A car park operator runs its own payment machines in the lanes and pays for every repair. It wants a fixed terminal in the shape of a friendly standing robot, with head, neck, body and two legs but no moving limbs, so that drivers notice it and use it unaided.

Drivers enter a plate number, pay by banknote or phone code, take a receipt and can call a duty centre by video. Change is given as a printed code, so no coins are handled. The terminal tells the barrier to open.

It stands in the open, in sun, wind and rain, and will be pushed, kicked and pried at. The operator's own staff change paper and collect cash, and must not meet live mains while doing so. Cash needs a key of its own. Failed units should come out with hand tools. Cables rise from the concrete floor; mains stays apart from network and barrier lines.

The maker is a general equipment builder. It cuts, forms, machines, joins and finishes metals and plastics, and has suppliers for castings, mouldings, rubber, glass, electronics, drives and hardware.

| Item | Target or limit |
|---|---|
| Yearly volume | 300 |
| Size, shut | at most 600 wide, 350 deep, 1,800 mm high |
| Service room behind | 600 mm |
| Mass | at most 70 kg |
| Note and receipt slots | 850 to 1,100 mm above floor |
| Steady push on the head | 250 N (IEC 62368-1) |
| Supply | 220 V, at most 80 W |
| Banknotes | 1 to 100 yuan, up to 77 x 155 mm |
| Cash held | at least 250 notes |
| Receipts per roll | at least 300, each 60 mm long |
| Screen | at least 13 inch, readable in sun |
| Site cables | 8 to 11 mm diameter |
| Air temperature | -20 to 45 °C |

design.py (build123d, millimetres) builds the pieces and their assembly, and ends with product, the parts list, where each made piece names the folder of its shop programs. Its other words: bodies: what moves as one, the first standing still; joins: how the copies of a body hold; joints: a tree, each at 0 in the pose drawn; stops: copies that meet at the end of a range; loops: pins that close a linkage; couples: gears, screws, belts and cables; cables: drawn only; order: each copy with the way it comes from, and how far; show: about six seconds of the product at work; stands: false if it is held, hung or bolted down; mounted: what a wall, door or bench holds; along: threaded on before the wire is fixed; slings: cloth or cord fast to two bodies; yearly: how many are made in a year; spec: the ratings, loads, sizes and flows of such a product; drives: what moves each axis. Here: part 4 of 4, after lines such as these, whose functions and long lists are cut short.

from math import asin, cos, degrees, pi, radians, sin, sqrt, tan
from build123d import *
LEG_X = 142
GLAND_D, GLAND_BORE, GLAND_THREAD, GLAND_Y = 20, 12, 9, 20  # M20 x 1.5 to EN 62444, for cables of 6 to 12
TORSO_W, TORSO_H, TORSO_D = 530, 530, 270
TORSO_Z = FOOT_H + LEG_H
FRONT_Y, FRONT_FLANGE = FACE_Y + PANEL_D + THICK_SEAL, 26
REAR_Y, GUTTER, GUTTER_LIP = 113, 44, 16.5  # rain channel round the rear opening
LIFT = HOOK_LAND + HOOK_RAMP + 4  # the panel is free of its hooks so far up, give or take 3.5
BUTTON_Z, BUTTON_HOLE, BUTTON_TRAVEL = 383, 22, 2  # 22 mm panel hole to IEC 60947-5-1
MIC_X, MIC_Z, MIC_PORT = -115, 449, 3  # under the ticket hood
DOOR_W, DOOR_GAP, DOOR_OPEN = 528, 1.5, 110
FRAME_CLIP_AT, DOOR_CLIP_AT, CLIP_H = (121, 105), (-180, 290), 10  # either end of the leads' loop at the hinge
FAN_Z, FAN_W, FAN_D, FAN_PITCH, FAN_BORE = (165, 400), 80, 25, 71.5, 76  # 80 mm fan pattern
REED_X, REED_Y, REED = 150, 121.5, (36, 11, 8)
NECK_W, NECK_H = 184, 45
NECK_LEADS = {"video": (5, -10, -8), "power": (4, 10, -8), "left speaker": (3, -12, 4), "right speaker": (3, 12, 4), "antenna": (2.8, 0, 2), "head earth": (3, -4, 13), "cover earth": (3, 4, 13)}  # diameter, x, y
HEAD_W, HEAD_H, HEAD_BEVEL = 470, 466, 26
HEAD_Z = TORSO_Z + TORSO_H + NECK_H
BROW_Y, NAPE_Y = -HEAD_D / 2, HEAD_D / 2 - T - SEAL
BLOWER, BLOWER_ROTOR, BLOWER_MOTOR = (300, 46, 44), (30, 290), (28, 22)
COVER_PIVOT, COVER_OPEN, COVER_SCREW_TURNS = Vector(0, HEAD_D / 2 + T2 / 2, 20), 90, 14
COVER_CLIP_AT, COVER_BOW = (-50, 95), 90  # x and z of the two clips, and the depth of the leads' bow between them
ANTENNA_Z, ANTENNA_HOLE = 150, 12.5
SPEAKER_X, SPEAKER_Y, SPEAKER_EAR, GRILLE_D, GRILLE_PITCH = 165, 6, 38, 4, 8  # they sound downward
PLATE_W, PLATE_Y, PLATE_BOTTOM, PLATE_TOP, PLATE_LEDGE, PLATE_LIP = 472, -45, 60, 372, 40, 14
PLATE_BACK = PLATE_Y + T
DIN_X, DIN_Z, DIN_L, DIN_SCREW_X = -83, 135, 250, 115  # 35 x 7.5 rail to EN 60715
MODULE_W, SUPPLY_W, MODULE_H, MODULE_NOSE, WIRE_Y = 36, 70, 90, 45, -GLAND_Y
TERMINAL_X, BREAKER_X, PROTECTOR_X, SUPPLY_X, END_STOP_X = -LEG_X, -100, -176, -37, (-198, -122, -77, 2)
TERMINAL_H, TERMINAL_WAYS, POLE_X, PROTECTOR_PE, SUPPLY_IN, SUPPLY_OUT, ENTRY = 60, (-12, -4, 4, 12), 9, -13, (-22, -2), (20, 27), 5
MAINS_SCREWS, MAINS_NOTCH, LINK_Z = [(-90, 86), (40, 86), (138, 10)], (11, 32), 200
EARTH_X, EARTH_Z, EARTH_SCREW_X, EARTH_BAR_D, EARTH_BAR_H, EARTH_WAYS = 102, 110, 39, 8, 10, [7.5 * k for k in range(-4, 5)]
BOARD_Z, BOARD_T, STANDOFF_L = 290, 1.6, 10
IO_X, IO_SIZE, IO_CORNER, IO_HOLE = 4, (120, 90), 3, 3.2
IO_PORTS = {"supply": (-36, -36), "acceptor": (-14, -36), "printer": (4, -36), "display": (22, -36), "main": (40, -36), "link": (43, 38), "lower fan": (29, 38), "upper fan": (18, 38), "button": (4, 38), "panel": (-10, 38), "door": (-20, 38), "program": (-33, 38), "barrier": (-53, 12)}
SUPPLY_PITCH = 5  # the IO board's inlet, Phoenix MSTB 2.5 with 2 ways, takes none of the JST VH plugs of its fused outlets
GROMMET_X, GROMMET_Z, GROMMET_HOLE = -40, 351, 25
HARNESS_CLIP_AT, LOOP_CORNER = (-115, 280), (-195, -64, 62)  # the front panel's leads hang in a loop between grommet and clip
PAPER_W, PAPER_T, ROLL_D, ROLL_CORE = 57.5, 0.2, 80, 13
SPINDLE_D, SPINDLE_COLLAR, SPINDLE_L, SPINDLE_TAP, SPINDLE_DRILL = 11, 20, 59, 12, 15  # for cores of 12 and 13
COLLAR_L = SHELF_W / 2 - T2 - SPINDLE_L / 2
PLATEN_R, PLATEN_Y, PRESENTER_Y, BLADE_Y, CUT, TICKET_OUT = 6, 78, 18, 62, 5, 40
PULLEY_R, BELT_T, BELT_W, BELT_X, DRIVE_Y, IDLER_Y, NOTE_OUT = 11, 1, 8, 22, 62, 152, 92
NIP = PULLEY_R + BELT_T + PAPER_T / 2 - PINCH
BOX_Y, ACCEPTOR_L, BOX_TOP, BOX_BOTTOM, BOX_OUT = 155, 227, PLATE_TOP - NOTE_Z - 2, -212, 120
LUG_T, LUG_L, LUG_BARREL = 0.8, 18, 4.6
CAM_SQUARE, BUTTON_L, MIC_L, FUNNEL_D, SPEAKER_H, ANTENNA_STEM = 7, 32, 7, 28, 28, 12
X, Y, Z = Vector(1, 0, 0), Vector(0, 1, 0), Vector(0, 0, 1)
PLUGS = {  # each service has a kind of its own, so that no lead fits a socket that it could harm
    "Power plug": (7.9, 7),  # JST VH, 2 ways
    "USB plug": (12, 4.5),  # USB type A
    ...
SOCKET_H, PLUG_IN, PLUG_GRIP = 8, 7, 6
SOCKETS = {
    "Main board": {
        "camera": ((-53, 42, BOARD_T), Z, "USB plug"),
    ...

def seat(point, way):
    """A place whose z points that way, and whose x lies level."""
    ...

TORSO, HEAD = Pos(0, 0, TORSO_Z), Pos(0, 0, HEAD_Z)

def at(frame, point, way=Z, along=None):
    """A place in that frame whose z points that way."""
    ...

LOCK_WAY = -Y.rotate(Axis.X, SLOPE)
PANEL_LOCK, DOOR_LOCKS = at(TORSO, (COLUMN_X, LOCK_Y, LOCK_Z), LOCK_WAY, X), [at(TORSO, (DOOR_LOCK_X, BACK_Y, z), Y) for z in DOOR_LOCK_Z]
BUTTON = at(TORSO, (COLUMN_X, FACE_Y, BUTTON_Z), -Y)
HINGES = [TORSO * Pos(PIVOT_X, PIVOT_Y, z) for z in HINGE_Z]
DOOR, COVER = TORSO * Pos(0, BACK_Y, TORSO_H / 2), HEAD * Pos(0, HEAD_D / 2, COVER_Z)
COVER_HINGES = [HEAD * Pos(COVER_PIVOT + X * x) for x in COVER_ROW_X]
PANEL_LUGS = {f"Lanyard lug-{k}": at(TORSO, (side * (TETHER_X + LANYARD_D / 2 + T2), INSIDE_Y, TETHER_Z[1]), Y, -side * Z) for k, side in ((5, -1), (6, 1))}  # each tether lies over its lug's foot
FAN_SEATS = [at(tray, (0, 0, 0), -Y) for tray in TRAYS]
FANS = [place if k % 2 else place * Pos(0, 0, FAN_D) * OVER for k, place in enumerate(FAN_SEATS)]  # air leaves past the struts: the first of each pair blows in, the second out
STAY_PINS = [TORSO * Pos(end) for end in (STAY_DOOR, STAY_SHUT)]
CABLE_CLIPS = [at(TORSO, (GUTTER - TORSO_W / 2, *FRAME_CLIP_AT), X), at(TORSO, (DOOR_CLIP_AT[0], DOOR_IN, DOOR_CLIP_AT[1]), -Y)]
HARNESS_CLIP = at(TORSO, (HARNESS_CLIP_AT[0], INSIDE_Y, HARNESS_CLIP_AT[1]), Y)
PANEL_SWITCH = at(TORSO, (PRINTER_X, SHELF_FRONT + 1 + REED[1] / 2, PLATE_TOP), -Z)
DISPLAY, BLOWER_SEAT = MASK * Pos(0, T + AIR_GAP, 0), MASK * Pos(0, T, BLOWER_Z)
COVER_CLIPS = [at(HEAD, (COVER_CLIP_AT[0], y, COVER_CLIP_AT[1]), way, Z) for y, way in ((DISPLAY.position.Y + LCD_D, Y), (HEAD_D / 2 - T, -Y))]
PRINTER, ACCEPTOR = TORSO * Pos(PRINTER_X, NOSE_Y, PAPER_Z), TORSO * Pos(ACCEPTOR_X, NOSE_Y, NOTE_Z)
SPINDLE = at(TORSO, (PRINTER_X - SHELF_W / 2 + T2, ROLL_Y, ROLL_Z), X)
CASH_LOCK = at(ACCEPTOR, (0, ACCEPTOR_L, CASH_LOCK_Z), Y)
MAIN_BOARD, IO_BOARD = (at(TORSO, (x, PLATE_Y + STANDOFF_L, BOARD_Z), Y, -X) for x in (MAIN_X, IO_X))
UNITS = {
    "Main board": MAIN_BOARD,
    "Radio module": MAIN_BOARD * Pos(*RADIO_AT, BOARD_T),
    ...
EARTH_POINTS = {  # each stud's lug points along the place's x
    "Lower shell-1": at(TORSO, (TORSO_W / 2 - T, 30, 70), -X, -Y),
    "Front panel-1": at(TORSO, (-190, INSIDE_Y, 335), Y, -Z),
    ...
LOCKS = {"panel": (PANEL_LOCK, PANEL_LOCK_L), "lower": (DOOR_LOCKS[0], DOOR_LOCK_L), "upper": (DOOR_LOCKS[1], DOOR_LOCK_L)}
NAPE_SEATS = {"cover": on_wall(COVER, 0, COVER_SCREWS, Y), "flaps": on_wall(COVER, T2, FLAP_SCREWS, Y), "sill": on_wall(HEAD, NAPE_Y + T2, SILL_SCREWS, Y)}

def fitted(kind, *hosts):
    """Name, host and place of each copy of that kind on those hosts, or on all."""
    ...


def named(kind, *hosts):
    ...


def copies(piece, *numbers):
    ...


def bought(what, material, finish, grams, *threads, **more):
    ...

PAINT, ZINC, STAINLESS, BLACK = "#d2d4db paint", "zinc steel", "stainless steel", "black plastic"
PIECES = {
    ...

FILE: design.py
    "Network plug": bought("RJ45 plug", "PC", "grey plastic", 2),
    "Antenna plug": bought("FAKRA coaxial plug", "PA6 V0", "grey plastic", 3),
    "Anchor washer": {"bought": "ISO7089 M10", "finish": STAINLESS},
    "Anchor nut": {"bought": "ISO4032 M10", "finish": STAINLESS},
    "Toothed washer M8": bought("serrated lock washer DIN 6798 A 8.4", "steel", ZINC, 0.7),
    "Toothed washer M5": bought("serrated lock washer DIN 6798 A 5.3", "steel", ZINC, 0.3),
    "Sealing washer": bought("bonded seal M4, a stainless ring with an EPDM lip", "stainless steel", STAINLESS, 0.3),
    "Cover spacer": bought("spacer ring 4.3 x 8 x 2", "stainless steel", STAINLESS, 0.6),
    "Limiter": bought("spacer ring 8.4 x 16 x 2", "stainless steel", STAINLESS, 2.3),
    "Bolt M8x20": {"bought": "ISO4762 M8x20", "finish": ZINC},
    "Nut M3": {"bought": "ISO4032 M3"},
    "Security screw": {"bought": "ISO7380 M4x10", "finish": STAINLESS},  # the kind with a pin in its socket
    "Clip": {"bought": "DIN6799 5", "finish": STAINLESS},
    "Stay washer": {"bought": "NYLON M6"},
    "Standoff M3x10": {"bought": "STANDOFF M3x10"},
    **{f"Clinch nut {size}": {"bought": f"CLINCH {size}"} for size in ("M3", "M4", "M5")},
    **{f"Stud {size}": {"bought": f"STUD {size}"} for size in ("M3x10", "M4x12", "M4x15")},
    **{f"Screw {size}": {"bought": f"ISO7045 {size}"} for size in ("M3x6", "M3x12", "M4x8", "M4x12", "M4x30", "M5x10")},
}


def joined(how, host, *others):
    return [[other, host, how] for other in others]


def joined_to_hosts(how, *kinds):
    return [[name, host, how] for kind in kinds for name, host, _ in fitted(kind)]


# Outside seams are TIG-welded and ground flush; brackets and stiffeners are stitch-welded from inside.
# Tabs place the columns, flanges, rails and keeper; pins in the bolt holes the stiffeners, a plug in each opening the wells and bridges.
# The two knuckles are tacked on one rod with a spacer between them, and the hoods' webs against a gauge in their slots.
# The edge seams of cabinet and head are drawn square, and are dressed to the radius of the folded edges
# The corners and mitres that a piece closes with itself are welded tight too, which no pair of copies can say
JOINS = [
    *[join for k in (1, 2) for half in copies("Leg half", 2 * k - 1, 2 * k) for join in joined("weld", half, f"Foot plate-{k}", f"Leg flange-{k}")],
    *[join for k in (1, 2) for join in joined("weld", f"Leg half-{2 * k}", f"Leg half-{2 * k - 1}") + joined("weld", f"Foot plate-{k}", f"Foot lug-{k}") + joined("glue", f"Leg flange-{k}", f"Leg seal-{k}")],
    *joined("weld", "Lower shell-1", "Upper shell-1", "Floor stiffener-1", "Roof stiffener-1", "Stay track-1", "Side rail-2", *copies("Door strike", 1, 2)),
    *joined("weld", "Floor stiffener-1", "Stay track-1", "Panel keeper-1"),
    *joined("weld", "Upper shell-1", "Roof stiffener-1", "Floor stiffener-1", "Side rail-1"),
    *joined("glue", "Upper shell-1", "Panel seal-1", "Door switch-1", "Cable clip-1"),
    *joined("glue", "Lower shell-1", "Panel seal-1"),
    *joined("weld", "Front panel-1", "Lock bridge-1", "Keypad well-1", "Scanner well-1", "Camera bridge-1", *copies("Hood", 1, 2), *copies("Hood cheek", 1, 2), *PANEL_LUGS),
    *[join for k in (1, 2) for join in joined("weld", f"Hood-{k}", f"Hood cheek-{k}")],
    *joined("glue", "Front panel-1", "Camera glass-1", "Microphone-1", "Door magnet-2", "Harness clip-1"),
    *joined("glue", "Printer-1", "Ticket seal-1"),
    *joined("glue", "Acceptor-1", "Note seal-1"),
    *joined("glue", "Printer shelf-1", "Door switch-2"),
    *joined("glue", "Keypad tape-1", "Keypad well-1", "Keypad pane-1"),
    *joined("glue", "Scanner tape-1", "Scanner well-1", "Scanner pane-1", "Scanner glass-1"),
    *joined("weld", "Rear door-1", "Door stiffener-1", *copies("Hinge knuckle", 1, 2), *copies("Mat frame", 1, 2)),
    *joined("glue", "Rear door-1", "Door seal-1", "Door magnet-1", "Cable clip-2", *copies("Tray seal", 1, 2)),
    *[join for k in (1, 2) for join in joined("weld", f"Neck half-{k}", *copies("Neck flange", 1, 2)) + joined("glue", f"Neck flange-{k}", f"Neck seal-{k}")],
    *joined("weld", "Neck half-1", "Neck half-2"),
    *joined("weld", "Head bezel-1", "Head floor-1", "Head roof-1", "Glass land-1", *copies("Window jamb", 1, 2)),
    *joined("weld", "Head floor-1", "Head roof-1", "Head stiffener-1", "Mask rail-2"),
    *joined("weld", "Head roof-1", "Head stiffener-1", "Mask rail-1", *copies("Lanyard lug", 1, 2)),
    *joined("weld", "Head cover-1", *copies("Mat frame", 3, 4), *copies("Lanyard lug", 3, 4)),
    *joined("glue", "Screen glass-1", *copies("Glass seal", 1, 2)),
    *joined("glue", "Screen mask-1", "Glass seal-2"),
    *joined("glue", "Display-1", "Display face-1", "Cable clip-3"),
    *joined("glue", "Head cover-1", "Cover seal-1", "Cable clip-4", *copies("Tray seal", 3, 4)),
    *joined("glue", "Main board-1", "Heat sink-1"),
    *joined("solder", "Main board-1", "Radio module-1"),
    *joined("snap", "DIN rail-1", "Mains terminals-1", "Breaker-1", "Surge protector-1", "Power supply-1", *copies("End stop", 1, 2, 3, 4)),
    *joined("snap", "Equipment plate-1", "Grommet-1"),
    *joined("snap", "Roof stiffener-1", "Roof grommet-1"),
    *joined("snap", "Head floor-1", "Head grommet-1"),
    *joined_to_hosts("weld", "Weld nut", "Earth stud"),
    *joined_to_hosts("press", "Clinch nut M3", "Clinch nut M4", "Clinch nut M5", "Standoff M3x10", "Stud M3x10", "Stud M4x12", "Stud M4x15", "Hinge bush"),
    *joined_to_hosts("press", *PLUGS),  # they are pushed in by hand, and held by their latches
]


def earthing(host):
    return named("Earth stud", host) + named("Earth lug", host) + named("Flange nut M5", host)


def vent_parts(*numbers):
    pieces = [name for piece in ("Mat frame", "Tray seal", "Fan tray", "Filter mat", "Fan frame", "Fan guard") for name in copies(piece, *numbers)]
    return pieces + [name for kind in ("Clinch nut M4", "Screw M4x30", "Cover spacer", "Flange nut M4") for name in named(kind, *copies("Fan tray", *numbers))]


COVER_FASTENERS = {f"cover screw {k}": list(pair) for k, pair in enumerate(zip(named("Security screw", "cover"), named("Sealing washer", "cover")), 1)}
PANEL_DEVICES = ("Camera-1", "Keypad-1", "Scanner-1", "Button body-1", "Microphone-1")

BODIES = {
    "frame": [],
    "panel": [
        *(f"{name}-1" for name in ("Front panel", "Lock bridge", "Harness clip", "Keypad well", "Scanner well", "Keypad tape", "Scanner tape", "Keypad pane", "Scanner pane", "Scanner glass", "Keypad", "Scanner", "Scanner lens")),
        *(f"{name}-1" for name in ("Camera bridge", "Camera glass", "Camera", "Microphone", "Button body", "Button ring", "Button nut", "Panel lock")),
        *copies("Hood", 1, 2) + copies("Hood cheek", 1, 2) + earthing("Front panel-1") + named("Lock nut", "panel") + copies("Door magnet", 2),
        *list(PANEL_LUGS) + named("Clinch nut M4", *PANEL_LUGS) + named("Screw M4x8", *PANEL_LUGS),
        *(name for kind in PLUGS for name in named(kind, *PANEL_DEVICES)),
        *named("Stud M3x10", "Keypad well-1", "Scanner well-1") + named("Nut M3", "readers") + named("Clinch nut M3") + named("Screw M3x12"),
    ],
    "panel cam": ["Panel lock plug-1", "Panel cam-1", *named("Screw M5x10", "panel"), *named("Toothed washer M5", "panel")],
    "button": ["Button cap-1"],
    "door": [
        *(f"{name}-1" for name in ("Rear door", "Door seal", "Door magnet", "Door stiffener")),
        "Cable clip-2",
        *(f"{name}-{k}" for name in ("Door lock", "Hinge knuckle") for k in (1, 2)),
        *named("Hinge bush") + named("Stud M4x12", "Rear door-1") + named("Lock nut", "lower", "upper") + earthing("Rear door-1"),
        *vent_parts(1, 2),
    ],
    "cover": [
        *(f"{name}-1" for name in ("Head cover", "Cover seal", "Antenna", "Antenna nut")),
        *copies("Cable clip", 4) + copies("Cover leaf", 1, 2, 3) + copies("Lanyard lug", 3, 4) + earthing("Head cover-1"),
        *named("Cover spacer", "cover") + named("Security screw", "flaps") + named("Sealing washer", "flaps"),
        *(name for kind in ("Stud M4x12", "Clinch nut M4", "Screw M4x8") for name in named(kind, "Head cover-1", *copies("Lanyard lug", 3, 4))),
        *vent_parts(3, 4),
    ],
    **COVER_FASTENERS,
    **{f"{host} cam": [f"Door lock plug-{k}", f"Door cam-{k}", *named("Screw M5x10", host), *named("Toothed washer M5", host)] for k, host in ((1, "lower"), (2, "upper"))},
    "stay": ["Stay-1", *copies("Stay pin", 1, 2), *copies("Stay washer", 1, 2), *copies("Clip", 3, 4)],
    "lower rotor": ["Fan rotor-1"],
    "upper rotor": ["Fan rotor-2"],
    "head intake rotor": ["Fan rotor-3"],
    "head exhaust rotor": ["Fan rotor-4"],
    "blower rotor": ["Blower rotor-1"],
    "roll": ["Paper roll-1"],
    "platen": ["Platen-1"],
    "presenter": ["Presenter-1"],
    "blade": ["Cutter blade-1"],
    "ticket": ["Ticket-1"],
    "drive shaft": ["Drive shaft-1"],
    "idler shaft": ["Idler shaft-1"],
    "front wheels": ["Pressure wheels-1"],
    "rear wheels": ["Pressure wheels-2"],
    "note": ["Banknote-1"],
    "cash box": ["Cash box-1"],
    "cash cam": ["Cash lock-1"],
}


def xyz(v):
    return [round(c, 4) for c in v]


def joint(name, kind, on, moves, place, axis, **more):
    return {"name": name, "type": kind, "on": on, "moves": moves, "at": xyz(place.position), "axis": xyz(axis), **more}


NOTE_TURN, TICKET_TURN = NOTE_OUT / radians(PULLEY_R + BELT_T), TICKET_OUT / radians(PLATEN_R)
UNLOCKED = {"lower lock": 90, "upper lock": 90}
UNSCREWED = dict.fromkeys(COVER_FASTENERS, 360 * COVER_SCREW_TURNS)

# Presenter and note transport turn endlessly either way; their ranges here are one ticket's and one note's way
# The note is drawn flat, so its way ends where it is read and held, before the channel's bend
# The panel's seals push with 65 N, which the hooks take; its 50 N of weight and 30 N from hand or cam slide it home.
# At the top of its lift the barbs are over the sills, and it is taken off toward the front.
# It is then let down 370, and hangs upright before the legs on its two tethers, with 25 N on each and every lead slack.
# The head cover's eleven screws come out first. Level, its 3.2 kg put 15 N on each lanyard.
# The platen draws the paper off the roll; the web between them is drawn at rest
# Tumblers hold the locks, a latch the cash box and a spring the button, each inside its unit.
JOINTS = [
    joint("panel lift", "slide", "frame", "panel", TORSO * Pos(0, FRONT_Y, TORSO_H / 2), Z, range=[0, LIFT], after={"panel lock": 90}, lifts_off=True, holds_by="hand"),
    joint("panel lock", "hinge", "panel", "panel cam", PANEL_LOCK, LOCK_WAY, range=[0, 90], holds_by=["Panel lock plug-1", "Panel lock-1"]),
    joint("call button", "slide", "panel", "button", BUTTON, Y, range=[0, BUTTON_TRAVEL], holds_by="hand"),
    joint("door", "hinge", "frame", "door", HINGES[0], Z, range=[0, DOOR_OPEN], after=UNLOCKED),
    *[joint(f"{host} lock", "hinge", "door", f"{host} cam", LOCKS[host][0], Y, range=[0, 90], holds_by=[f"Door lock plug-{k}", f"Door lock-{k}"]) for k, host in ((1, "lower"), (2, "upper"))],
    joint("stay", "hinge", "door", "stay", STAY_PINS[0], Z),
    joint("intake fan", "hinge", "door", "lower rotor", FANS[0], Y),
    joint("exhaust fan", "hinge", "door", "upper rotor", FANS[1], -Y),
    joint("head cover", "hinge", "frame", "cover", COVER_HINGES[1], -X, range=[0, COVER_OPEN], after=UNSCREWED, holds_by="hand"),
    *[joint(name, "screw", "frame", name, place, Y, pitch=0.7, range=[0, turn], comes_out=True) for (name, turn), place in zip(UNSCREWED.items(), NAPE_SEATS["cover"])],
    joint("head intake fan", "hinge", "cover", "head intake rotor", FANS[2], Y),
    joint("head exhaust fan", "hinge", "cover", "head exhaust rotor", FANS[3], -Y),
    joint("screen fan", "hinge", "frame", "blower rotor", BLOWER_SEAT * Pos(0, BLOWER[1] / 2, 0), X),
    joint("paper roll", "hinge", "frame", "roll", SPINDLE * Pos(0, 0, COLLAR_L + SPINDLE_L / 2), X),
    joint("platen", "hinge", "frame", "platen", PRINTER * Pos(0, PLATEN_Y, -PLATEN_R - PAPER_T / 2), X),
    joint("presenter", "hinge", "frame", "presenter", PRINTER * Pos(0, PRESENTER_Y, -PLATEN_R - PAPER_T / 2), X, range=[0, TICKET_TURN]),
    joint("ticket", "slide", "frame", "ticket", PRINTER, -Y, range=[0, TICKET_OUT], comes_out=True),
    joint("cutter", "slide", "frame", "blade", PRINTER * Pos(0, BLADE_Y, 0), -Z, range=[0, CUT]),
    joint("note transport", "hinge", "frame", "drive shaft", ACCEPTOR * Pos(0, DRIVE_Y, NIP), X, range=[-NOTE_TURN, 0]),
    joint("idler", "hinge", "frame", "idler shaft", ACCEPTOR * Pos(0, IDLER_Y, NIP), X),
    joint("front wheels", "hinge", "frame", "front wheels", ACCEPTOR * Pos(0, DRIVE_Y, -NIP), X),
    joint("rear wheels", "hinge", "frame", "rear wheels", ACCEPTOR * Pos(0, IDLER_Y, -NIP), X),
    joint("note", "slide", "frame", "note", ACCEPTOR, Y, range=[-NOTE_OUT, 0], comes_out=True),
    joint("cash box", "slide", "frame", "cash box", ACCEPTOR * Pos(0, BOX_Y, -120), Y, range=[0, BOX_OUT], after={**UNLOCKED, "door": DOOR_OPEN, "cash lock": 90}, comes_out=True, holds_by=["Cash box-1", "Acceptor-1"]),
    joint("cash lock", "hinge", "cash box", "cash cam", CASH_LOCK, Y, range=[0, 90], holds_by=["Cash lock-1", "Cash box-1"]),
]


def drive(name, fixed, moving, rated, peak, speed):
    return {"joint": name, "by": [fixed, moving], "rated": rated, "peak": peak, "speed": speed, "brake": False}


# ---- Order of assembly
def put(names, way=None, travel=40):
    return {"put": [names] if isinstance(names, str) else names, **({"from": xyz(way), "travel": travel} if way else {})}


def put_by(names, *moves):
    return {"put": [names] if isinstance(names, str) else names, "path": [xyz(move) for move in moves]}


def fit(kind, *hosts, travel=20, then=None):
    """Steps for the copies of a kind on those hosts: one for each way that they come from. then: the way on, out of a housing."""
    ways = {}
    for name, _, place in fitted(kind, *hosts):
        ways.setdefault(tuple(xyz(Plane(place).z_dir)), []).append(name)
    return [put_by(names, Vector(way) * travel, then) if then else put(names, Vector(way), travel) for way, names in ways.items()]


def group(name, *steps):
    return {"group": name, "steps": [step for entry in steps for step in (entry if isinstance(entry, list) else [entry])]}


def with_inserts(host, *kinds):
    """A piece on the bench, with its nuts and studs."""
    return group(host, put(host), *[fit(kind, host) for kind in kinds])


def earth_steps(host, **way):
    return fit("Earth lug", host, **way) + fit("Flange nut M5", host, **way)


def plug_steps(*hosts):
    return [step for kind in PLUGS for step in fit(kind, *hosts)]


def lock_steps(host, kind, k, way):
    barrel, cam = [f"{kind} lock-{k}", f"{kind} lock plug-{k}"], f"{kind} cam-{k}"
    return [put(barrel, way, 60), *fit("Lock nut", host, travel=50), put_by(cam, -way * 30, -X * 100, -way * TORSO_D), *fit("Toothed washer M5", host), *fit("Screw M5x10", host)]


def fan_unit(k):
    tray = f"Fan tray-{k}"
    return group(f"fan {k}", put(tray), fit("Clinch nut M4", tray), put([f"Fan frame-{k}", f"Fan rotor-{k}"], -Y), put(f"Fan guard-{k}", -Y), fit("Screw M4x30", tray, travel=40), put(f"Filter mat-{k}", Y))


def fan_steps(*numbers):
    trays = copies("Fan tray", *numbers)
    return [put(copies("Tray seal", *numbers), -Y), *fit("Cover spacer", *trays), put([f"@fan {k}" for k in numbers], -Y), *fit("Flange nut M4", *trays, travel=60)]


def leg_steps(k):
    return [
        with_inserts(f"Leg flange-{k}", "Weld nut"),
        with_inserts(f"Foot lug-{k}", "Clinch nut M4"),
        group(f"leg {k}", put(f"Foot plate-{k}"), put(f"@Foot lug-{k}", Z), put(f"Leg half-{2 * k - 1}", Z), put(f"Leg half-{2 * k}", Z, 560), put(f"@Leg flange-{k}", Z), put(f"Leg seal-{k}", Z), fit("Limiter", f"Leg flange-{k}")),
        group(f"glands {k}", put(f"Gland plate-{k}"), *[fit(kind, f"Gland plate-{k}") for kind in ("Earth stud", "Gland", "Gland nut")], earth_steps(f"Gland plate-{k}")),
    ]


PANEL_UNIT = BODIES["panel"] + BODIES["panel cam"] + BODIES["button"]
COVER_UNIT = BODIES["cover"] + copies("Fan rotor", 3, 4) + copies("Sill leaf", 1, 2, 3)
ACCEPTOR_PARTS = {"Acceptor": 1, "Note channel": 1, "Acceptor motor": 1, "Drive shaft": 1, "Idler shaft": 1, "Pressure wheels": 2, "Note belt": 2, "Cash box": 1, "Cash lock": 1}

# The door is open while its hinges, stay and locks are fitted, and the front lock is open while the panel is hung; both are drawn shut here
ORDER = group(
    "robot",
    leg_steps(1),
    leg_steps(2),
    [with_inserts(rail, "Clinch nut M5") for rail in copies("Side rail", 1, 2)],
    group("floor", put("Floor stiffener-1"), fit("Stud M4x15"), put("Panel keeper-1", Z)),
    group("roof", put("Upper shell-1"), put("Roof stiffener-1", X - Z, TORSO_H), put("@Side rail-1", X, TORSO_W)),
    group(
        "cabinet",
        put("Lower shell-1"),
        put("@floor", Z - X, TORSO_H),
        put("Stay track-1", Z, TORSO_H),
        put("@Side rail-2", -X, TORSO_W),
        put_by(copies("Door strike", 1, 2), -Y * 5, -X * 60, Y * 60),
        fit("Earth stud", "Lower shell-1", travel=TORSO_W),
        put("@roof", Z - X, TORSO_H),
        put("Panel seal-1", -Y),
        put_by("Door switch-1", -Z * 10, Y * 40),
        put_by("Cable clip-1", X * 10, Y * 40),
        put_by("Roof grommet-1", -Z * 60, Y * 200),
        earth_steps("Lower shell-1", travel=100, then=-Y * 250),
    ),
    [with_inserts(flange, "Weld nut") for flange in copies("Neck flange", 1, 2)],
    group("neck", put("Neck half-1"), put("Neck half-2", Y, 60), put("@Neck flange-1", -Z), put("@Neck flange-2", Z), put("Neck seal-1", -Z), put("Neck seal-2", Z), fit("Limiter", *copies("Neck flange", 1, 2))),
    [with_inserts(rail, "Clinch nut M4") for rail in copies("Mask rail", 1, 2)],
    [with_inserts(lug, "Clinch nut M4") for lug in copies("Lanyard lug", 1, 2, 3, 4)],
    group("Head roof-1", put("Head roof-1"), fit("Clinch nut M4", "Head roof-1"), put(["@Lanyard lug-1", "@Lanyard lug-2"], -Z, HEAD_H), put("@Mask rail-1", X, HEAD_W)),
    with_inserts("Head stiffener-1", "Stud M3x10", "Earth stud"),
    group("bezel", put("Head bezel-1"), put(copies("Window jamb", 1, 2), -Y), put("Glass land-1", Y)),
    group(
        "head shell",
        put("Head floor-1"),
        fit("Clinch nut M4", "Head floor-1"),
        put("@Head stiffener-1", Z - X, HEAD_H),
        put("@Mask rail-2", -X, HEAD_W),
        put("@Head roof-1", Z - X, HEAD_H),
        put("@bezel", -Y),
        put_by("Head grommet-1", Z * 60, Y * 150),
        earth_steps("Head stiffener-1", travel=60, then=Y * 150),
    ),
    group("glass", put("Screen glass-1"), put("Glass seal-1", -Y), put("Glass seal-2", Y)),
    group(
        "screen",
        put("Screen mask-1"),
        fit("Stud M4x12", "Screen mask-1"),
        put("@glass", -Y),
        put(["Display-1", "Display face-1"], Y),
        put(copies("Display bracket", 1, 2), Y),
        fit("Screw M3x6", "display"),
        fit("Flange nut M4", "display"),
        put(["Display driver-1", "Cable clip-3"], Y),
        fit("Screw M3x6", "driver"),
        put(["Blower-1", "Blower rotor-1"], Y),
        fit("Flange nut M4", "blower", travel=60),
        plug_steps("Display-1", "Display driver-1"),
    ),
    [fan_unit(k) for k in (1, 2, 3, 4)],
    group(
        "cover",
        put("Head cover-1"),
        fit("Earth stud", "Head cover-1"),
        fit("Stud M4x12", "Head cover-1"),
        fit("Clinch nut M4", "Head cover-1"),
        put([*copies("Mat frame", 3, 4), "@Lanyard lug-3", "@Lanyard lug-4"], -Y),
        put(["Cover seal-1", "Cable clip-4"], -Y),
        fit("Cover spacer", "cover"),
        [put([f"Sill leaf-{k}", f"Cover leaf-{k}"], Y) for k in (1, 2, 3)],
        fit("Sealing washer", "flaps"),
        fit("Security screw", "flaps"),
        put("Antenna-1", Y),
        put("Antenna nut-1", -Y),
        earth_steps("Head cover-1"),
        fan_steps(3, 4),
        put(copies("Lanyard", 1, 2), -Y),
        fit("Screw M4x8", *copies("Lanyard lug", 3, 4)),
    ),
    [with_inserts(piece, "Clinch nut M4") for piece in copies("Hinge leaf", 1, 2)],
    group(
        "door",
        put("Rear door-1"),
        put([*copies("Hinge knuckle", 1, 2), *copies("Mat frame", 1, 2), "Door stiffener-1"], -Y),
        fit("Stud M4x12", "Rear door-1"),
        fit("Earth stud", "Rear door-1"),
        fit("Hinge bush", travel=12),
        put(["@Hinge leaf-1", "@Hinge leaf-2"], -Y),
        put_by(copies("Hinge pin", 1, 2), Z * 56, -Y * 30),
        put(copies("Clip", 1, 2), -Y, 30),
        put(["Door seal-1", "Door magnet-1", "Cable clip-2"], -Y),
        fan_steps(1, 2),
        earth_steps("Rear door-1"),
        put("Stay washer-1", -Y),
        put("Stay-1", -Y),
        put("Stay pin-1", Z),
        put("Clip-3", -Y),
    ),
    with_inserts("Cash bracket-1", "Stud M4x12"),
    group(
        "ticket unit",
        put("Printer shelf-1"),
        put(["Printer-1", "Printer motor-1", "Platen-1", "Presenter-1", "Cutter blade-1"], Z, 120),
        fit("Screw M3x6", "printer"),
        put("Paper spindle-1", X, 100),
        fit("Toothed washer M5", "spindle"),
        fit("Screw M5x10", "spindle"),
        put("Door switch-2", -Z),
        plug_steps("Printer-1"),
    ),
    group(
        "equipment",
        put("Equipment plate-1"),
        fit("Clinch nut M4", "Equipment plate-1"),
        fit("Standoff M3x10"),
        put("Grommet-1", Y),
        put(["DIN rail-1", "Earth bar-1"], Y),
        fit("Screw M4x8", "rail"),
        fit("Screw M4x12"),
        [put(unit, Y, 80) for unit in ("Mains terminals-1", "Breaker-1", "Surge protector-1", "Power supply-1", copies("End stop", 1, 2, 3, 4))],
        put("Mains cover-1", Y, 90),
        fit("Screw M4x8", "mains", travel=90),
        put(["Main board-1", "Heat sink-1", "Radio module-1"], Y),
        put("IO board-1", Y),
        fit("Screw M3x6", "boards"),
        plug_steps("Main board-1", "Radio module-1"),
        put("@ticket unit", Z),
        fit("Screw M4x8", "shelf"),
        put("@Cash bracket-1", -Y),
        fit("Screw M4x8", "bracket"),
        put([name for piece, count in ACCEPTOR_PARTS.items() for name in copies(piece, *range(1, count + 1))], Y, TORSO_D),
        fit("Flange nut M4", "acceptor", travel=TORSO_D),
        plug_steps("Acceptor-1"),
        put(["Ticket seal-1", "Note seal-1"], -Y),
        put_by("Paper web-1", Y * 25, Y * 120 + Z * 30),
        put("Paper roll-1", X, 70),
        put("Thumb screw-1", X),
        put("Ticket-1", -Y, 70),
        put("Banknote-1", -Y, 180),
    ),
    [with_inserts(well, "Stud M3x10") for well in ("Keypad well-1", "Scanner well-1")],
    [with_inserts(lug, "Clinch nut M4") for lug in PANEL_LUGS],
    with_inserts("Camera bridge-1", "Clinch nut M3"),
    group(
        "panel",
        put("Front panel-1"),
        put_by("Lock bridge-1", Z * 20, Y * 60),
        put("@Keypad well-1", Y),
        put("@Scanner well-1", Y),
        put(copies("Hood cheek", 1, 2), -Y),
        put(copies("Hood", 1, 2), -Y),
        put(["@Camera bridge-1", *(f"@{lug}" for lug in PANEL_LUGS)], Y),
        fit("Earth stud", "Front panel-1"),
        put(copies("Panel tether", 1, 2), Y),
        fit("Screw M4x8", *PANEL_LUGS, then=Y * 60),
        lock_steps("panel", "Panel", 1, LOCK_WAY),
        put(["Keypad tape-1", "Scanner tape-1"], -Y),
        put(["Keypad pane-1", "Scanner pane-1"], -Y),
        put_by("Camera glass-1", Y * 5, -Z * 40, Y * 60),
        put(["Camera-1", "Microphone-1", "Keypad-1"], Y),
        fit("Screw M3x12"),
        put(["Scanner glass-1", "Door magnet-2", "Harness clip-1"], Y),
        put(["Scanner-1", "Scanner lens-1"], Y),
        fit("Nut M3", "readers"),
        put(["Button body-1", "Button ring-1", "Button cap-1"], -Y),
        put("Button nut-1", Y),
        plug_steps(*PANEL_DEVICES),
        earth_steps("Front panel-1"),
    ),
    put(["@leg 1", "@leg 2"]),
    put(copies("Foot cover", 1, 2), Z, TORSO_Z + 10),
    put("@cabinet", Z),
    fit("Toothed washer M8", "hips"),
    fit("Bolt M8x20", "hips", travel=60, then=-Y * 250),
    put_by(copies("Gland seal", 1, 2), Z * 80, -Y * 200),
    fit("Cover spacer", "glands"),
    put_by(["@glands 1", "@glands 2"], Z * 80, Y * 250),
    fit("Flange nut M4", "glands"),
    put("@neck", Z),
    fit("Toothed washer M8", "roof", travel=60, then=-Y * 250),
    fit("Bolt M8x20", "roof", travel=60, then=-Y * 250),
    put("@head shell", Z),
    fit("Toothed washer M8", "head"),
    fit("Bolt M8x20", "head", travel=60, then=Y * 150),
    put_by("@screen", Y * 5, Z * 14, Y * 140),
    fit("Screw M4x8", "mask"),
    put_by(copies("Speaker", 1, 2), Z * 45, Y * 100),
    fit("Nut M3", "speakers"),
    put("@cover", Y, 80),
    # The cover is held off at its lanyards' length while they are screwed to the roof; then its hinges are screwed to the sill.
    [{**step, "aside": dict.fromkeys(COVER_UNIT, [0, 500, 0])} for step in fit("Screw M4x8", *copies("Lanyard lug", 1, 2), then=Y * 150)],
    fit("Sealing washer", "sill"),
    fit("Security screw", "sill"),
    fit("Sealing washer", "cover"),
    fit("Security screw", "cover"),
    put("@door", Y, 60),
    fit("Sealing washer", "hinges"),
    fit("Screw M4x8", "hinges"),
    put("Stay washer-2", -Y),
    put("Stay pin-2", Z),
    put_by("Clip-4", X * 40, -Y * 250),
    lock_steps("lower", "Door", 1, Y),
    lock_steps("upper", "Door", 2, Y),
    put_by("@equipment", Z * 16, -Y * 230),
    fit("Screw M5x10", "plate"),
    put_by("@panel", Z * LIFT, -Y * 100),
    # The panel is held off at its tethers' length while they are screwed to the equipment plate, and its leads are plugged in.
    [{**step, "aside": dict.fromkeys(PANEL_UNIT, [0, -200, 0])} for step in fit("Screw M4x8", "tethers", travel=120, then=-Z * TORSO_H)],
    # On site: the feet of the finished terminal mark the holes and are shimmed level, with the covers held up the legs.
    # With the mains cover off, the gland plates come out by the rear door; the cables are drawn up, and the plates go back down over them.
    [{**step, "aside": {cover: [0, 0, 400] for cover in copies("Foot cover", 1, 2)}} for kind in ("Anchor stud", "Anchor washer", "Anchor nut") for step in fit(kind, travel=30)],
    fit("Security screw", "heels"),
)["steps"]


# ---- Cables, in the torso's frame
BEND = 3.4  # bend radius in diameters
BLACK_WIRE, GREY_WIRE, BROWN, BLUE, RED, GREEN = "black rubber", "grey rubber", "#7a4a22 plastic", "#2456c8 plastic", "#c0281e plastic", "#5cae32 plastic"
CORE_D, EARTH_D, MAIN_EARTH_D = 2.6, 3, 5  # 1.5 mm2 cores and bonds; 6 mm2 from the protector to the site's earth
MAINS_D, BARRIER_D, SITE_D = 11, 10, 8  # H07RN-F 3G1.5 (9.2 to 11.9); ten cores of 0.5 mm2; the site's earth and network cables
SHEATH_END, MAINS_SHEATH_END = 40, 72  # the mains cable keeps its sheath until it is inside the cover
NECK_IN, NECK_OUT = TORSO_H - 35, TORSO_H + NECK_H + 40


def to(**coordinates):
    """The next corner: as the last, but for these coordinates."""
    return coordinates


def lead(place, start, run):
    """Where a lead leaves that place along its z, and its first corner."""
    return [(place * Pos(0, 0, z)).position - Z * TORSO_Z for z in (start, start + run)]


def plug(unit, port, run):
    return lead(UNITS[unit] * seat(*SOCKETS[unit][port][:2]), SOCKET_H + PLUG_GRIP, run)


def io(port, run, pin=0):
    return lead(IO_BOARD * Pos(pin, 0, BOARD_T) * Pos(IO_PORTS[port]), PLUG_IN, run)


def terminal(x, side, run, h=MODULE_H, y=WIRE_Y):
    return lead(at(TORSO, (x, y, DIN_Z), side * Z), h / 2 - ENTRY, run)


def earth_way(k, side, run):
    return lead(at(TORSO, (EARTH_X + EARTH_WAYS[k], PLATE_BACK + EARTH_BAR_D / 2, EARTH_Z), side * Z), 0, run)


def lug(host, run):
    return lead(at(EARTH_POINTS[host], (0, 0, LUG_T + LUG_BARREL / 2), X), LUG_L, run)


def neck(name):
    _, x, y = NECK_LEADS[name]
    return [(x, y, NECK_IN), (x, y, NECK_OUT)]


def fan_lead(k, side, run):
    return lead(FAN_SEATS[k] * seat((0, 0, FAN_D / 2), side * X), FAN_W / 2, run)


def panel_loop(dx, dz):
    """One lead of the bundle, so far off its middle: through the grommet, round a loop of 730, and up through the clip on the panel.
    With the panel hanging on its tethers, grommet and clip are 460 apart, so the leads stay slack."""
    (x, y, z), clip = LOOP_CORNER, lead(HARNESS_CLIP, CLIP_H, 0)[0]
    middle = [Vector(corner) for corner in ((GROMMET_X, PLATE_Y, GROMMET_Z), (GROMMET_X, y, GROMMET_Z), (x, y, GROMMET_Z), (x, y, z), (clip.X, clip.Y, z), clip + Z * 8)]
    ways, off, corners = [(b - a).normalized() for a, b in zip(middle, middle[1:])], Vector(dx, 0, dz), []
    for corner, before, after in zip(middle[1:], ways, ways[1:] + ways[-1:]):
        off -= before * off.dot(before + after) / before.dot(before + after)
        corners.append(corner + off)
    return [to(x=GROMMET_X + dx, z=GROMMET_Z + dz), *corners[:3], "panel", *corners[3:]]


def hinge_loop(dx, dy):
    """Up through the clip on the cabinet, round a bow that opening the door takes up, and on through the clip on the door."""
    low, high = (lead(clip * Pos(0, 0, CLIP_H), 0, 0)[0] + Vector(dx, dy) for clip in CABLE_CLIPS)
    return [low - Vector(0, 25, 28 + dy), to(y=low.Y), low + Z * 18, (low + high) / 2 + X * (65 + dx), "door", high - Z * 18, high + Z * (18 - dx)]


def cover_loop(dy, dz):
    """Through the clip on the display, round a level bow of 235, and back through the clip on the cover; the open cover puts the clips 165 apart."""
    near, far = (lead(clip, CLIP_H, 0)[0] + Vector(0, side * dy, dz) for clip, side in zip(COVER_CLIPS, (1, -1)))
    bow = X * (COVER_BOW - dy)
    return [to(y=near.Y, z=near.Z), near - bow, "cover", far - bow, far + X * 10]


def cable(d, finish, start, *way, end=()):
    """A lead that runs straight from corner to corner. After a body's name, the corners are on that body."""
    body, corners = "frame", []
    for entry in (*start, *way, *reversed(end)):
        if isinstance(entry, str):
            body = entry
        else:
            corners.append((body, Vector(*(entry.get(axis, old) for axis, old in zip("xyz", corners[-1][1]))) if isinstance(entry, dict) else Vector(entry)))
    ways = [(b - a).normalized() for (_, a), (_, b) in zip(corners, corners[1:])]
    through = [(*corners[0], ways[0])]
    for (body, corner), before, after in zip(corners[1:], ways, ways[1:]):
        tangent = BEND * d * tan(radians(before.get_angle(after) / 2))
        through += [(body, corner - before * tangent, before), (body, corner + after * tangent, after)][: 2 if tangent > 0.01 else 1]
    through.append((*corners[-1], ways[-1]))
    return {"d": d, "finish": finish, "through": [[body, xyz(point + Z * TORSO_Z), xyz(way)] for body, point, way in through]}


SURGE_PE_X, PE_X, N_X, L_X = (TERMINAL_X + x for x in TERMINAL_WAYS)
NEAR, FAR = WIRE_Y - 1.4, WIRE_Y + 1.4  # two cores in one terminal

# Supply rails
#   220 V, 0.4 A: site cable, left leg > mains terminals > surge protector > two-pole breaker (the isolator) > power supply, all under the mains cover.
#          The protector lies ahead of the breaker, so that a surge is no residual current; its live and earth leads are 0.2 m together.
#   12 V, 7.5 A: power supply > IO board, and from its fuses to acceptor 2 A, printer 3 A, display and head fans 3 A, main board 3 A, auxiliaries 1 A
#   5 V: the main board's USB ports, 0.5 A each, and the IO board's own regulator
#   Earth: site cable and protector > PE terminals > earth bar > site earth, cabinet, front panel, rear door, head, head cover, both gland plates
#          the legs hang on the cabinet, and the neck on cabinet and head, by bolts in bare threads with serrated washers
# Loads and sensors
#   acceptor motor, encoder disc, optical sensors: the acceptor's own controller; its power lead and its serial lead, on the one RS-232 port
#   platen, presenter and cutter motors, paper sensors: the printer's own controller; its power lead and its USB lead
#   door fans, 0.13 A each, and the button's lamp: low-side switches on the IO board; the fan leads and the button lead
#   head fans, 0.13 A each, and the screen's blower, 0.2 A: the display driver, by its temperature sensor; their three leads
#   call button, and door and panel switches in series: inputs of the IO board, which reports over its USB link; either open stops the acceptor
#   barrier: three dry contacts, and two optocoupled inputs on the barrier's own 12 to 24 V, each with its own return and suppressor;
#          the barrier cable, right leg, which shares no conductor with the terminal
#   display, speakers, antenna: through the neck; camera, keypad, scanner: USB; microphone: the main board's audio input
# The runs keep clear of the ways out of roll, cash box and acceptor. Their ties, and the plugs on the IO board, are left out,
# and a site cable is drawn as its sheath and then its cores
CABLES = [
    # From the duct in the floor through the glands: mains and earth in the left leg, network and barrier in the right
    cable(MAINS_D, BLACK_WIRE, [(-LEG_X, -GLAND_Y, -TORSO_Z)], to(z=MAINS_SHEATH_END)),
    *[cable(SITE_D, BLACK_WIRE, [(side * LEG_X, -side * GLAND_Y, -TORSO_Z)], to(z=SHEATH_END)) for side in (-1, 1)],
    cable(BARRIER_D, BLACK_WIRE, [(LEG_X, GLAND_Y, -TORSO_Z)], to(z=140), to(x=IO_X - IO_PORTS["barrier"][0], y=15, z=235), end=io("barrier", 41)),
    # Mains
    *[cable(CORE_D, colour, [(TERMINAL_X + dx, WIRE_Y, MAINS_SHEATH_END)], to(z=MAINS_SHEATH_END + 6), end=terminal(x, -1, 10, TERMINAL_H)) for x, dx, colour in ((PE_X, -2.7, GREEN), (N_X, 0, BLUE), (L_X, 2.7, BROWN))],
    cable(CORE_D, BLUE, terminal(N_X, 1, 30, TERMINAL_H, FAR), end=terminal(PROTECTOR_X + POLE_X, 1, 15, y=FAR)),
    cable(CORE_D, BROWN, terminal(L_X, 1, 35, TERMINAL_H, FAR), end=terminal(PROTECTOR_X - POLE_X, 1, 20, y=FAR)),
    cable(CORE_D, BLUE, terminal(PROTECTOR_X + POLE_X, 1, 26, y=NEAR), end=terminal(BREAKER_X - POLE_X, 1, 26, y=NEAR)),
    cable(CORE_D, BROWN, terminal(PROTECTOR_X - POLE_X, 1, 31, y=NEAR), end=terminal(BREAKER_X + POLE_X, 1, 31, y=NEAR)),
    cable(CORE_D, BROWN, terminal(BREAKER_X + POLE_X, -1, 16), end=terminal(SUPPLY_X + SUPPLY_IN[0], -1, 16)),
    cable(CORE_D, BLUE, terminal(BREAKER_X - POLE_X, -1, 22), end=terminal(SUPPLY_X + SUPPLY_IN[1], -1, 22)),
    # Earth
    cable(MAIN_EARTH_D, GREEN, terminal(PROTECTOR_X + PROTECTOR_PE, -1, 23), end=terminal(SURGE_PE_X, -1, 38, TERMINAL_H)),
    cable(MAIN_EARTH_D, GREEN, terminal(PE_X, 1, 13, TERMINAL_H), to(y=PLATE_BACK + EARTH_BAR_D / 2, z=LINK_Z), end=earth_way(0, 1, LINK_Z - EARTH_Z)),
    cable(MAIN_EARTH_D, GREEN, earth_way(1, -1, 52), to(y=GLAND_Y), to(x=-LEG_X), to(z=SHEATH_END)),
    cable(EARTH_D, GREEN, earth_way(2, 1, 30), to(x=52, y=62), to(z=430), *neck("head earth"), to(x=-50, y=38), end=lug("Head stiffener-1", 20)),
    cable(EARTH_D, GREEN, earth_way(3, 1, 24), to(x=57, y=70), to(z=445), *neck("cover earth"), to(x=-5, y=-9, z=648), *cover_loop(1.7, -1.7), to(x=-20), end=lug("Head cover-1", 30)),
    cable(EARTH_D, GREEN, earth_way(4, -1, 33), to(y=80), to(x=-170), *hinge_loop(-2, 0), end=lug("Rear door-1", 12)),
    cable(EARTH_D, GREEN, earth_way(5, -1, 68), to(x=60, y=-32), to(x=-190), "panel", to(y=-110), end=lug("Front panel-1", 220)),
    cable(EARTH_D, GREEN, earth_way(6, -1, 62), to(x=50, y=28), to(x=-30), to(x=-60, y=44, z=25), end=lug("Gland plate-1", 15)),
    cable(EARTH_D, GREEN, earth_way(7, -1, 74), to(x=55, y=44), end=lug("Gland plate-2", 20)),
    cable(EARTH_D, GREEN, earth_way(8, -1, 40), end=lug("Lower shell-1", 48)),
    # 12 V
    *[cable(CORE_D, colour, terminal(SUPPLY_X + x, 1, run), to(x=IO_X - IO_PORTS["supply"][0] - pin, y=-1), end=io("supply", 25, pin)) for x, run, pin, colour in zip(SUPPLY_OUT, (57, 52), (SUPPLY_PITCH / 2, -SUPPLY_PITCH / 2), (BLACK_WIRE, RED))],
    cable(4, BLACK_WIRE, io("main", 32), end=plug("Main board", "power", 25)),
    cable(4, BLACK_WIRE, io("acceptor", 44), to(x=40, z=290), end=plug("Acceptor", "power", 22)),
    cable(4, BLACK_WIRE, io("printer", 82), to(x=-8, z=400), to(y=-30), to(x=-60, y=-45), end=plug("Printer", "power", 16)),
    cable(4, BLACK_WIRE, io("display", 48), to(x=22, z=312), to(z=440), *neck("power"), to(x=20, y=28, z=700), end=plug("Display driver", "power", 30)),
    # Head
    cable(5, BLACK_WIRE, plug("Main board", "video", 36), to(x=-19), to(z=450), *neck("video"), to(x=-20, y=28, z=700), end=plug("Display driver", "video", 30)),
    cable(4, GREY_WIRE, plug("Display driver", "panel", 20), end=plug("Display", "panel", 28)),
    cable(3, GREY_WIRE, plug("Display driver", "backlight", 20), end=plug("Display", "backlight", 22)),
    cable(2.5, BLACK_WIRE, plug("Display driver", "blower", 14), to(x=200, z=860), end=lead(at(BLOWER_SEAT, (0, BLOWER[1] / 2, 0), X), BLOWER[0] / 2 + BLOWER_MOTOR[1], 28)),
    cable(2.5, BLACK_WIRE, plug("Display driver", "intake", 14), to(x=6, z=785), to(z=735), to(y=-12, z=700), *cover_loop(-1.7, 1.7), to(x=-10), to(z=890), end=fan_lead(2, 1, 50)),
    cable(2.5, BLACK_WIRE, plug("Display driver", "exhaust", 14), to(z=735), to(y=-12, z=700), *cover_loop(-1.7, -1.7), to(x=25), end=fan_lead(3, -1, 25)),
    cable(3, GREY_WIRE, plug("Main board", "left speaker", 43), to(x=-28), to(z=440), *neck("left speaker"), to(x=-95), end=lead(at(HEAD, (-SPEAKER_X, SPEAKER_Y, SPEAKER_H - 2), X), 20, 25)),
    cable(3, GREY_WIRE, plug("Main board", "right speaker", 49), to(x=14), to(z=440), *neck("right speaker"), to(x=95), end=lead(at(HEAD, (SPEAKER_X, SPEAKER_Y, SPEAKER_H - 2), -X), 20, 25)),
    cable(2.8, BLACK_WIRE, plug("Radio module", "antenna", 48), to(x=2), to(z=440), *neck("antenna"), to(y=-9, z=640), *cover_loop(1.7, 1.7), to(x=-29), to(z=880), to(x=0, y=33, z=930), end=lead(at(COVER, (0, 0, ANTENNA_Z), -Y), ANTENNA_STEM, 20)),
    # Printer, acceptor, link and network
    cable(4, GREY_WIRE, plug("Main board", "printer", 55), to(x=-36), to(z=392), to(y=-50), to(x=-56, y=-80, z=400), end=plug("Printer", "data", 22)),
    cable(4, GREY_WIRE, plug("Main board", "acceptor", 64), to(x=42), end=plug("Acceptor", "data", 20)),
    cable(3.5, GREY_WIRE, io("link", 24), end=plug("Main board", "link", 17)),
    cable(6, BLUE, plug("Main board", "network", 64), to(x=30, z=232), to(x=90, y=-GLAND_Y, z=178), to(x=LEG_X, z=140), to(z=SHEATH_END)),

    # Front panel
    cable(3.5, BLACK_WIRE, plug("Main board", "camera", 13), *panel_loop(-4, 0), to(z=325), to(x=-62, y=-112, z=370), to(z=430), to(y=-70), end=plug("Camera", "data", 17)),
    cable(3.5, BLACK_WIRE, plug("Main board", "keypad", 18), *panel_loop(0, -4), to(z=305), to(y=-66), end=plug("Keypad", "data", 18)),
    cable(3.5, BLACK_WIRE, plug("Main board", "scanner", 23), *panel_loop(0, 4), to(z=310), to(x=-85), to(y=-80), to(z=215), end=plug("Scanner", "data", 22)),
    cable(2.5, BLACK_WIRE, plug("Main board", "microphone", 28), *panel_loop(0, 0), to(z=340), to(x=-85, y=-120, z=375), to(y=-100, z=MIC_Z), end=plug("Microphone", "lead", 12)),
    cable(3.5, GREY_WIRE, io("button", 22), *panel_loop(4, 0), to(z=303), to(x=-135, y=-108, z=322), to(x=-26, y=-76, z=325), end=plug("Button body", "lead", 13)),
    cable(2.5, GREY_WIRE, io("panel", 17), to(x=GROMMET_X + 5, z=GROMMET_Z + 5), to(y=-84), to(x=-100, z=364), end=lead(PANEL_SWITCH * seat((0, 0, REED[2] / 2), X), REED[0] / 2, 14)),
    # Rear door
    cable(2.5, GREY_WIRE, io("door", 32), to(x=30, z=420), to(x=30, y=85, z=TORSO_H - GUTTER - REED[2] / 2), end=lead(at(TORSO, (REED_X, REED_Y, TORSO_H - GUTTER - REED[2] / 2), -X), REED[0] / 2, 50)),
    cable(2.5, BLACK_WIRE, io("lower fan", 110), to(x=-170, z=96), *hinge_loop(1.8, -1.6), to(x=-110), to(y=95, z=FAN_Z[0] + 40), end=fan_lead(0, -1, 40)),
    cable(2.5, BLACK_WIRE, io("upper fan", 115), to(x=-150, z=72), *hinge_loop(1.8, 1.6), end=fan_lead(1, -1, 40)),
]

product = {
    "name": "Robot-shaped car park payment terminal",
    "yearly": 300,
    "pieces": PIECES,
    "bodies": BODIES,
    "joins": JOINS,
    "joints": JOINTS,
    "stops": [
        {"joint": "panel lift", "at": 0, "between": ["Front panel-1", "Lower shell-1"]},
        {"joint": "door", "at": 0, "between": ["Door seal-1", "Lower shell-1"]},
        {"joint": "door", "at": DOOR_OPEN, "between": ["Stay pin-2", "Stay track-1"]},
        {"joint": "head cover", "at": 0, "between": ["Cover seal-1", "Head roof-1"]},
    ],
    "slings": [[lanyard, "frame", "cover"] for lanyard in copies("Lanyard", 1, 2)] + [[tether, "frame", "panel"] for tether in copies("Panel tether", 1, 2)],
    "loops": [{"between": ["frame", "stay"], "type": "slot", "at": xyz(STAY_PINS[1].position), "axis": xyz(Z), "along": xyz(X)}],
    "couples": [
        {"follows": "ticket", "drive": "presenter", "between": ["Ticket-1", "Presenter-1"], "friction": True},
        {"follows": "note", "drive": "note transport", "between": ["Banknote-1", "Drive shaft-1"], "friction": True},
        {"follows": "idler", "drive": "note transport", "between": ["Idler shaft-1", "Drive shaft-1"], "belt": "Note belt-1"},
        {"follows": "front wheels", "drive": "note", "between": ["Pressure wheels-1", "Banknote-1"], "friction": True},
        {"follows": "rear wheels", "drive": "note", "between": ["Pressure wheels-2", "Banknote-1"], "friction": True},
    ],
    "drives": [
        drive("note transport", "Acceptor motor-1", "Drive shaft-1", 0.08, 0.2, 720),
        drive("platen", "Printer motor-1", "Platen-1", 0.05, 0.08, 1430),
        drive("presenter", "Printer-1", "Presenter-1", 0.02, 0.04, 1430),
        drive("cutter", "Printer-1", "Cutter blade-1", 40, 60, 25),
        drive("intake fan", "Fan frame-1", "Fan rotor-1", 0.004, 0.006, 15000),
        drive("exhaust fan", "Fan frame-2", "Fan rotor-2", 0.004, 0.006, 15000),
        drive("head intake fan", "Fan frame-3", "Fan rotor-3", 0.004, 0.006, 15000),
        drive("head exhaust fan", "Fan frame-4", "Fan rotor-4", 0.004, 0.006, 15000),
        drive("screen fan", "Blower-1", "Blower rotor-1", 0.004, 0.006, 18000),
    ],
    "cables": CABLES,
    "order": ORDER,
    "show": [
        {"move": {"call button": BUTTON_TRAVEL, "note transport": -NOTE_TURN}, "seconds": 0.6},
        {"light": True, "seconds": 0.3},
        {"move": {"call button": 0, "note transport": 0, **dict.fromkeys(("intake fan", "exhaust fan", "head intake fan", "head exhaust fan", "screen fan"), 1440)}, "seconds": 1.5},
        {"move": {"platen": 570, "paper roll": 85}, "seconds": 0.5},
        {"move": {"cutter": CUT}, "seconds": 0.25},
        {"move": {"cutter": 0, "presenter": TICKET_TURN}, "seconds": 0.8},
        {"move": {"presenter": 0, **UNLOCKED, "panel lock": 90}, "seconds": 0.5},
        {"move": {"door": DOOR_OPEN, "panel lift": LIFT}, "seconds": 1.3},
        {"move": {"cash lock": 90}, "seconds": 0.3},
        {"move": {"cash box": BOX_OUT}, "seconds": 0.6},
    ],
    "stands": False,  # it is top-heavy, and is always anchored
    "mounted": [*copies("Foot plate", 1, 2), *named("Anchor stud")],
    "spec": {
        "size": [TORSO_W, None, HEAD_Z + HEAD_H],
        "grams": 52000,
        "volts": 220,
        "watts": 80,  # printer and acceptor work in turn
        "loads": [{"on": "Head bezel-1", "newtons": 250, "way": xyz(Y), "at": [0, BROW_Y, HEAD_Z + HEAD_H - 2 * HEAD_BEVEL]}],  # the steady push of IEC 62368-1
    },
}
